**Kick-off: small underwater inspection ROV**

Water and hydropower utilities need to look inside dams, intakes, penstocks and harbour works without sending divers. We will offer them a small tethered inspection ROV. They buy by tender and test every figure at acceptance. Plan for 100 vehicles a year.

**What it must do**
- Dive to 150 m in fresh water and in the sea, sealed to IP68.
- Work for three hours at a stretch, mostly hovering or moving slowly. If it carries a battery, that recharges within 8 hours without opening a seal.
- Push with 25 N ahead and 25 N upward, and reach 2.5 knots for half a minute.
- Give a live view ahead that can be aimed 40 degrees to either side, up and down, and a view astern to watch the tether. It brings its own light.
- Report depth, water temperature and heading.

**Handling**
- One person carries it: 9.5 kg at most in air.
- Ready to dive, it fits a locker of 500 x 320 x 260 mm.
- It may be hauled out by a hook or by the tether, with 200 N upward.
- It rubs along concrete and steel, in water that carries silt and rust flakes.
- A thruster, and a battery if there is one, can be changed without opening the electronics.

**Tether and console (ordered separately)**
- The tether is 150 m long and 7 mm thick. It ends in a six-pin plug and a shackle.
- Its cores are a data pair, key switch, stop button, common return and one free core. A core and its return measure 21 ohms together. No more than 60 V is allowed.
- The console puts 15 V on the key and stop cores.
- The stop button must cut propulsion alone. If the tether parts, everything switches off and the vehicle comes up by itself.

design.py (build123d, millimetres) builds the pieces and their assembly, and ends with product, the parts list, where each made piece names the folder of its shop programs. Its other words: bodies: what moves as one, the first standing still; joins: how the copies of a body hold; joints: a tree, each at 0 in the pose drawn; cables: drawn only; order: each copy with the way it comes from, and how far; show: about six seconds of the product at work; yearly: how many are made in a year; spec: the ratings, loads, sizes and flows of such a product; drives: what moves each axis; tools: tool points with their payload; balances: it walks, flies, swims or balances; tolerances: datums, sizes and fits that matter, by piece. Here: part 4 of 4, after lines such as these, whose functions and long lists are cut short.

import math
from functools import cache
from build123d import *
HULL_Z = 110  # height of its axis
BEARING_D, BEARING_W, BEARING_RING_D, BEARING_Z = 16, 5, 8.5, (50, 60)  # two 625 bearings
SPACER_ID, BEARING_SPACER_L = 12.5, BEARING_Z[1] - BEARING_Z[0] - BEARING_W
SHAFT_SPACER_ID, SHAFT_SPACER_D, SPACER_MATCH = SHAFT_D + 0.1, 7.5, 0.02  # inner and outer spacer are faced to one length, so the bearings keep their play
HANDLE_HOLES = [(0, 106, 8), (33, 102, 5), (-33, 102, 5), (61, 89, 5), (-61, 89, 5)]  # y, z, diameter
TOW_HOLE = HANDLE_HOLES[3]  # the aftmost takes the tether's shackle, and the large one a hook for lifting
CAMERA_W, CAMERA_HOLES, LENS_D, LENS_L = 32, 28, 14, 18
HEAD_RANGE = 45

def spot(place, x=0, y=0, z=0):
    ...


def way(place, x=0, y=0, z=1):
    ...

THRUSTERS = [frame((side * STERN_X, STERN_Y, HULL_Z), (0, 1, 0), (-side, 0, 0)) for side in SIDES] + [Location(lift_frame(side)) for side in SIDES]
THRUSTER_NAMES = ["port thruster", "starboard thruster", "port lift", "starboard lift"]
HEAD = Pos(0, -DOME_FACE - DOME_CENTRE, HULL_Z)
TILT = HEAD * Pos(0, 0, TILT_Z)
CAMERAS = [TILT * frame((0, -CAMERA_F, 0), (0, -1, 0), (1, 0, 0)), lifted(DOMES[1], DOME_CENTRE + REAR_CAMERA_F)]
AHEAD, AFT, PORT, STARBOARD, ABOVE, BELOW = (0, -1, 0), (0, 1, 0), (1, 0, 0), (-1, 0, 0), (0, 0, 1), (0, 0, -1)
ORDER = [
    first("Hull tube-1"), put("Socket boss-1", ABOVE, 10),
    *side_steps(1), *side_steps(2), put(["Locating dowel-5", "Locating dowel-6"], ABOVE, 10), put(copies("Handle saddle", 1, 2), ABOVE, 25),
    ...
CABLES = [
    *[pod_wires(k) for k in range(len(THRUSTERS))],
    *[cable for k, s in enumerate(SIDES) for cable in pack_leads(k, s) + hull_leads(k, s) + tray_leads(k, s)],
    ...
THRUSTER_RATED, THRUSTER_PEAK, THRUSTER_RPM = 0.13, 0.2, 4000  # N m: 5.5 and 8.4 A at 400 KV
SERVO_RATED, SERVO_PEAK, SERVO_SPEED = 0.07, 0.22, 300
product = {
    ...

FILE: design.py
    "tolerances": {name: {"datums": [[r, 0, 0]], "features": [{"at": [r, 0, BEARING_SPACER_L], "place": SPACER_MATCH}]}
                   for name, r in (("Bearing spacer", (SPACER_ID + BEARING_D) / 4), ("Shaft spacer", (SHAFT_SPACER_ID + SHAFT_SPACER_D) / 4))},
    "joints": [
        *[{"name": name, "type": "hinge", "on": "hull", "moves": name, "at": spot(t, z=BEARING_Z[1]), "axis": way(t)} for name, t in zip(THRUSTER_NAMES, THRUSTERS)],
        {"name": "pan", "type": "hinge", "on": "hull", "moves": "yoke", "at": spot(HEAD), "axis": ABOVE, "range": [-HEAD_RANGE, HEAD_RANGE]},
        {"name": "tilt", "type": "hinge", "on": "yoke", "moves": "camera", "at": spot(TILT), "axis": PORT, "range": [-HEAD_RANGE, HEAD_RANGE]},
    ],
    "drives": [
        *[{"joint": name, "by": [f"Motor stator-{k}", f"Motor rotor-{k}"], "rated": THRUSTER_RATED, "peak": THRUSTER_PEAK, "speed": 6 * THRUSTER_RPM} for k, name in enumerate(THRUSTER_NAMES, 1)],
        *[{"joint": name, "by": [f"Servo case-{k}", f"Servo output-{k}"], "rated": SERVO_RATED, "peak": SERVO_PEAK, "speed": SERVO_SPEED} for k, name in enumerate(("pan", "tilt"), 1)],
    ],
    "tools": [{"on": "Camera-1", "at": spot(CAMERAS[0], z=LENS_L), "payload_kg": 0}],
    "balances": True,  # it swims
    "cables": CABLES,
    "order": ORDER,
    "show": [
        {"light": True, "seconds": 0.4},
        {"move": {"port lift": -720, "starboard lift": 720, "tilt": HEAD_RANGE}, "seconds": 1.3},
        {"move": {"port thruster": 1080, "starboard thruster": -1080, "pan": HEAD_RANGE, "tilt": 0}, "seconds": 1.5},
        {"move": {"port thruster": 1800, "starboard thruster": -360, "pan": -HEAD_RANGE}, "seconds": 1.4},
        {"move": {"port lift": 360, "starboard lift": -360, "pan": 0, "tilt": -HEAD_RANGE}, "seconds": 1.3},
        {"move": {"tilt": 0}, "seconds": 0.5},
    ],
    # Each pair of thrusters gives 30 N at 3,100 rpm and 0.11 N m. They are rated under water only, where a motor stays below 90 C. The controller ramps the thrust and holds 3,350 rpm (rated torque);
    #   it allows 4,000 rpm (0.18 N m, 3 knots) for half a minute.
    # Its buoyancy acts 8 above its weight. The tether, shackled aft on the handle, lifts the bow by 19 degrees at a level pull of 3 N and 37 at 10 N, within the camera's tilt.
    # At 150 m the sea presses with 15 bar (hull 12 MPa, buckling at 50 bar; skids and pods 10 MPa; domes 17 MPa)
    "spec": {"size": [450, 290, 220], "grams": 9500, "volts": 14.4, "watts": 70, "ip": 68, "run_hours": 3,  # watts: the mean of a dive
             "loads": [{"on": "Handle-1", "newtons": 200, "way": ABOVE, "at": [0, y, HULL_Z + z]} for y, z, _ in (HANDLE_HOLES[0], TOW_HOLE)]},  # hauled out by hook or tether, at over 2.5 times its weight
}
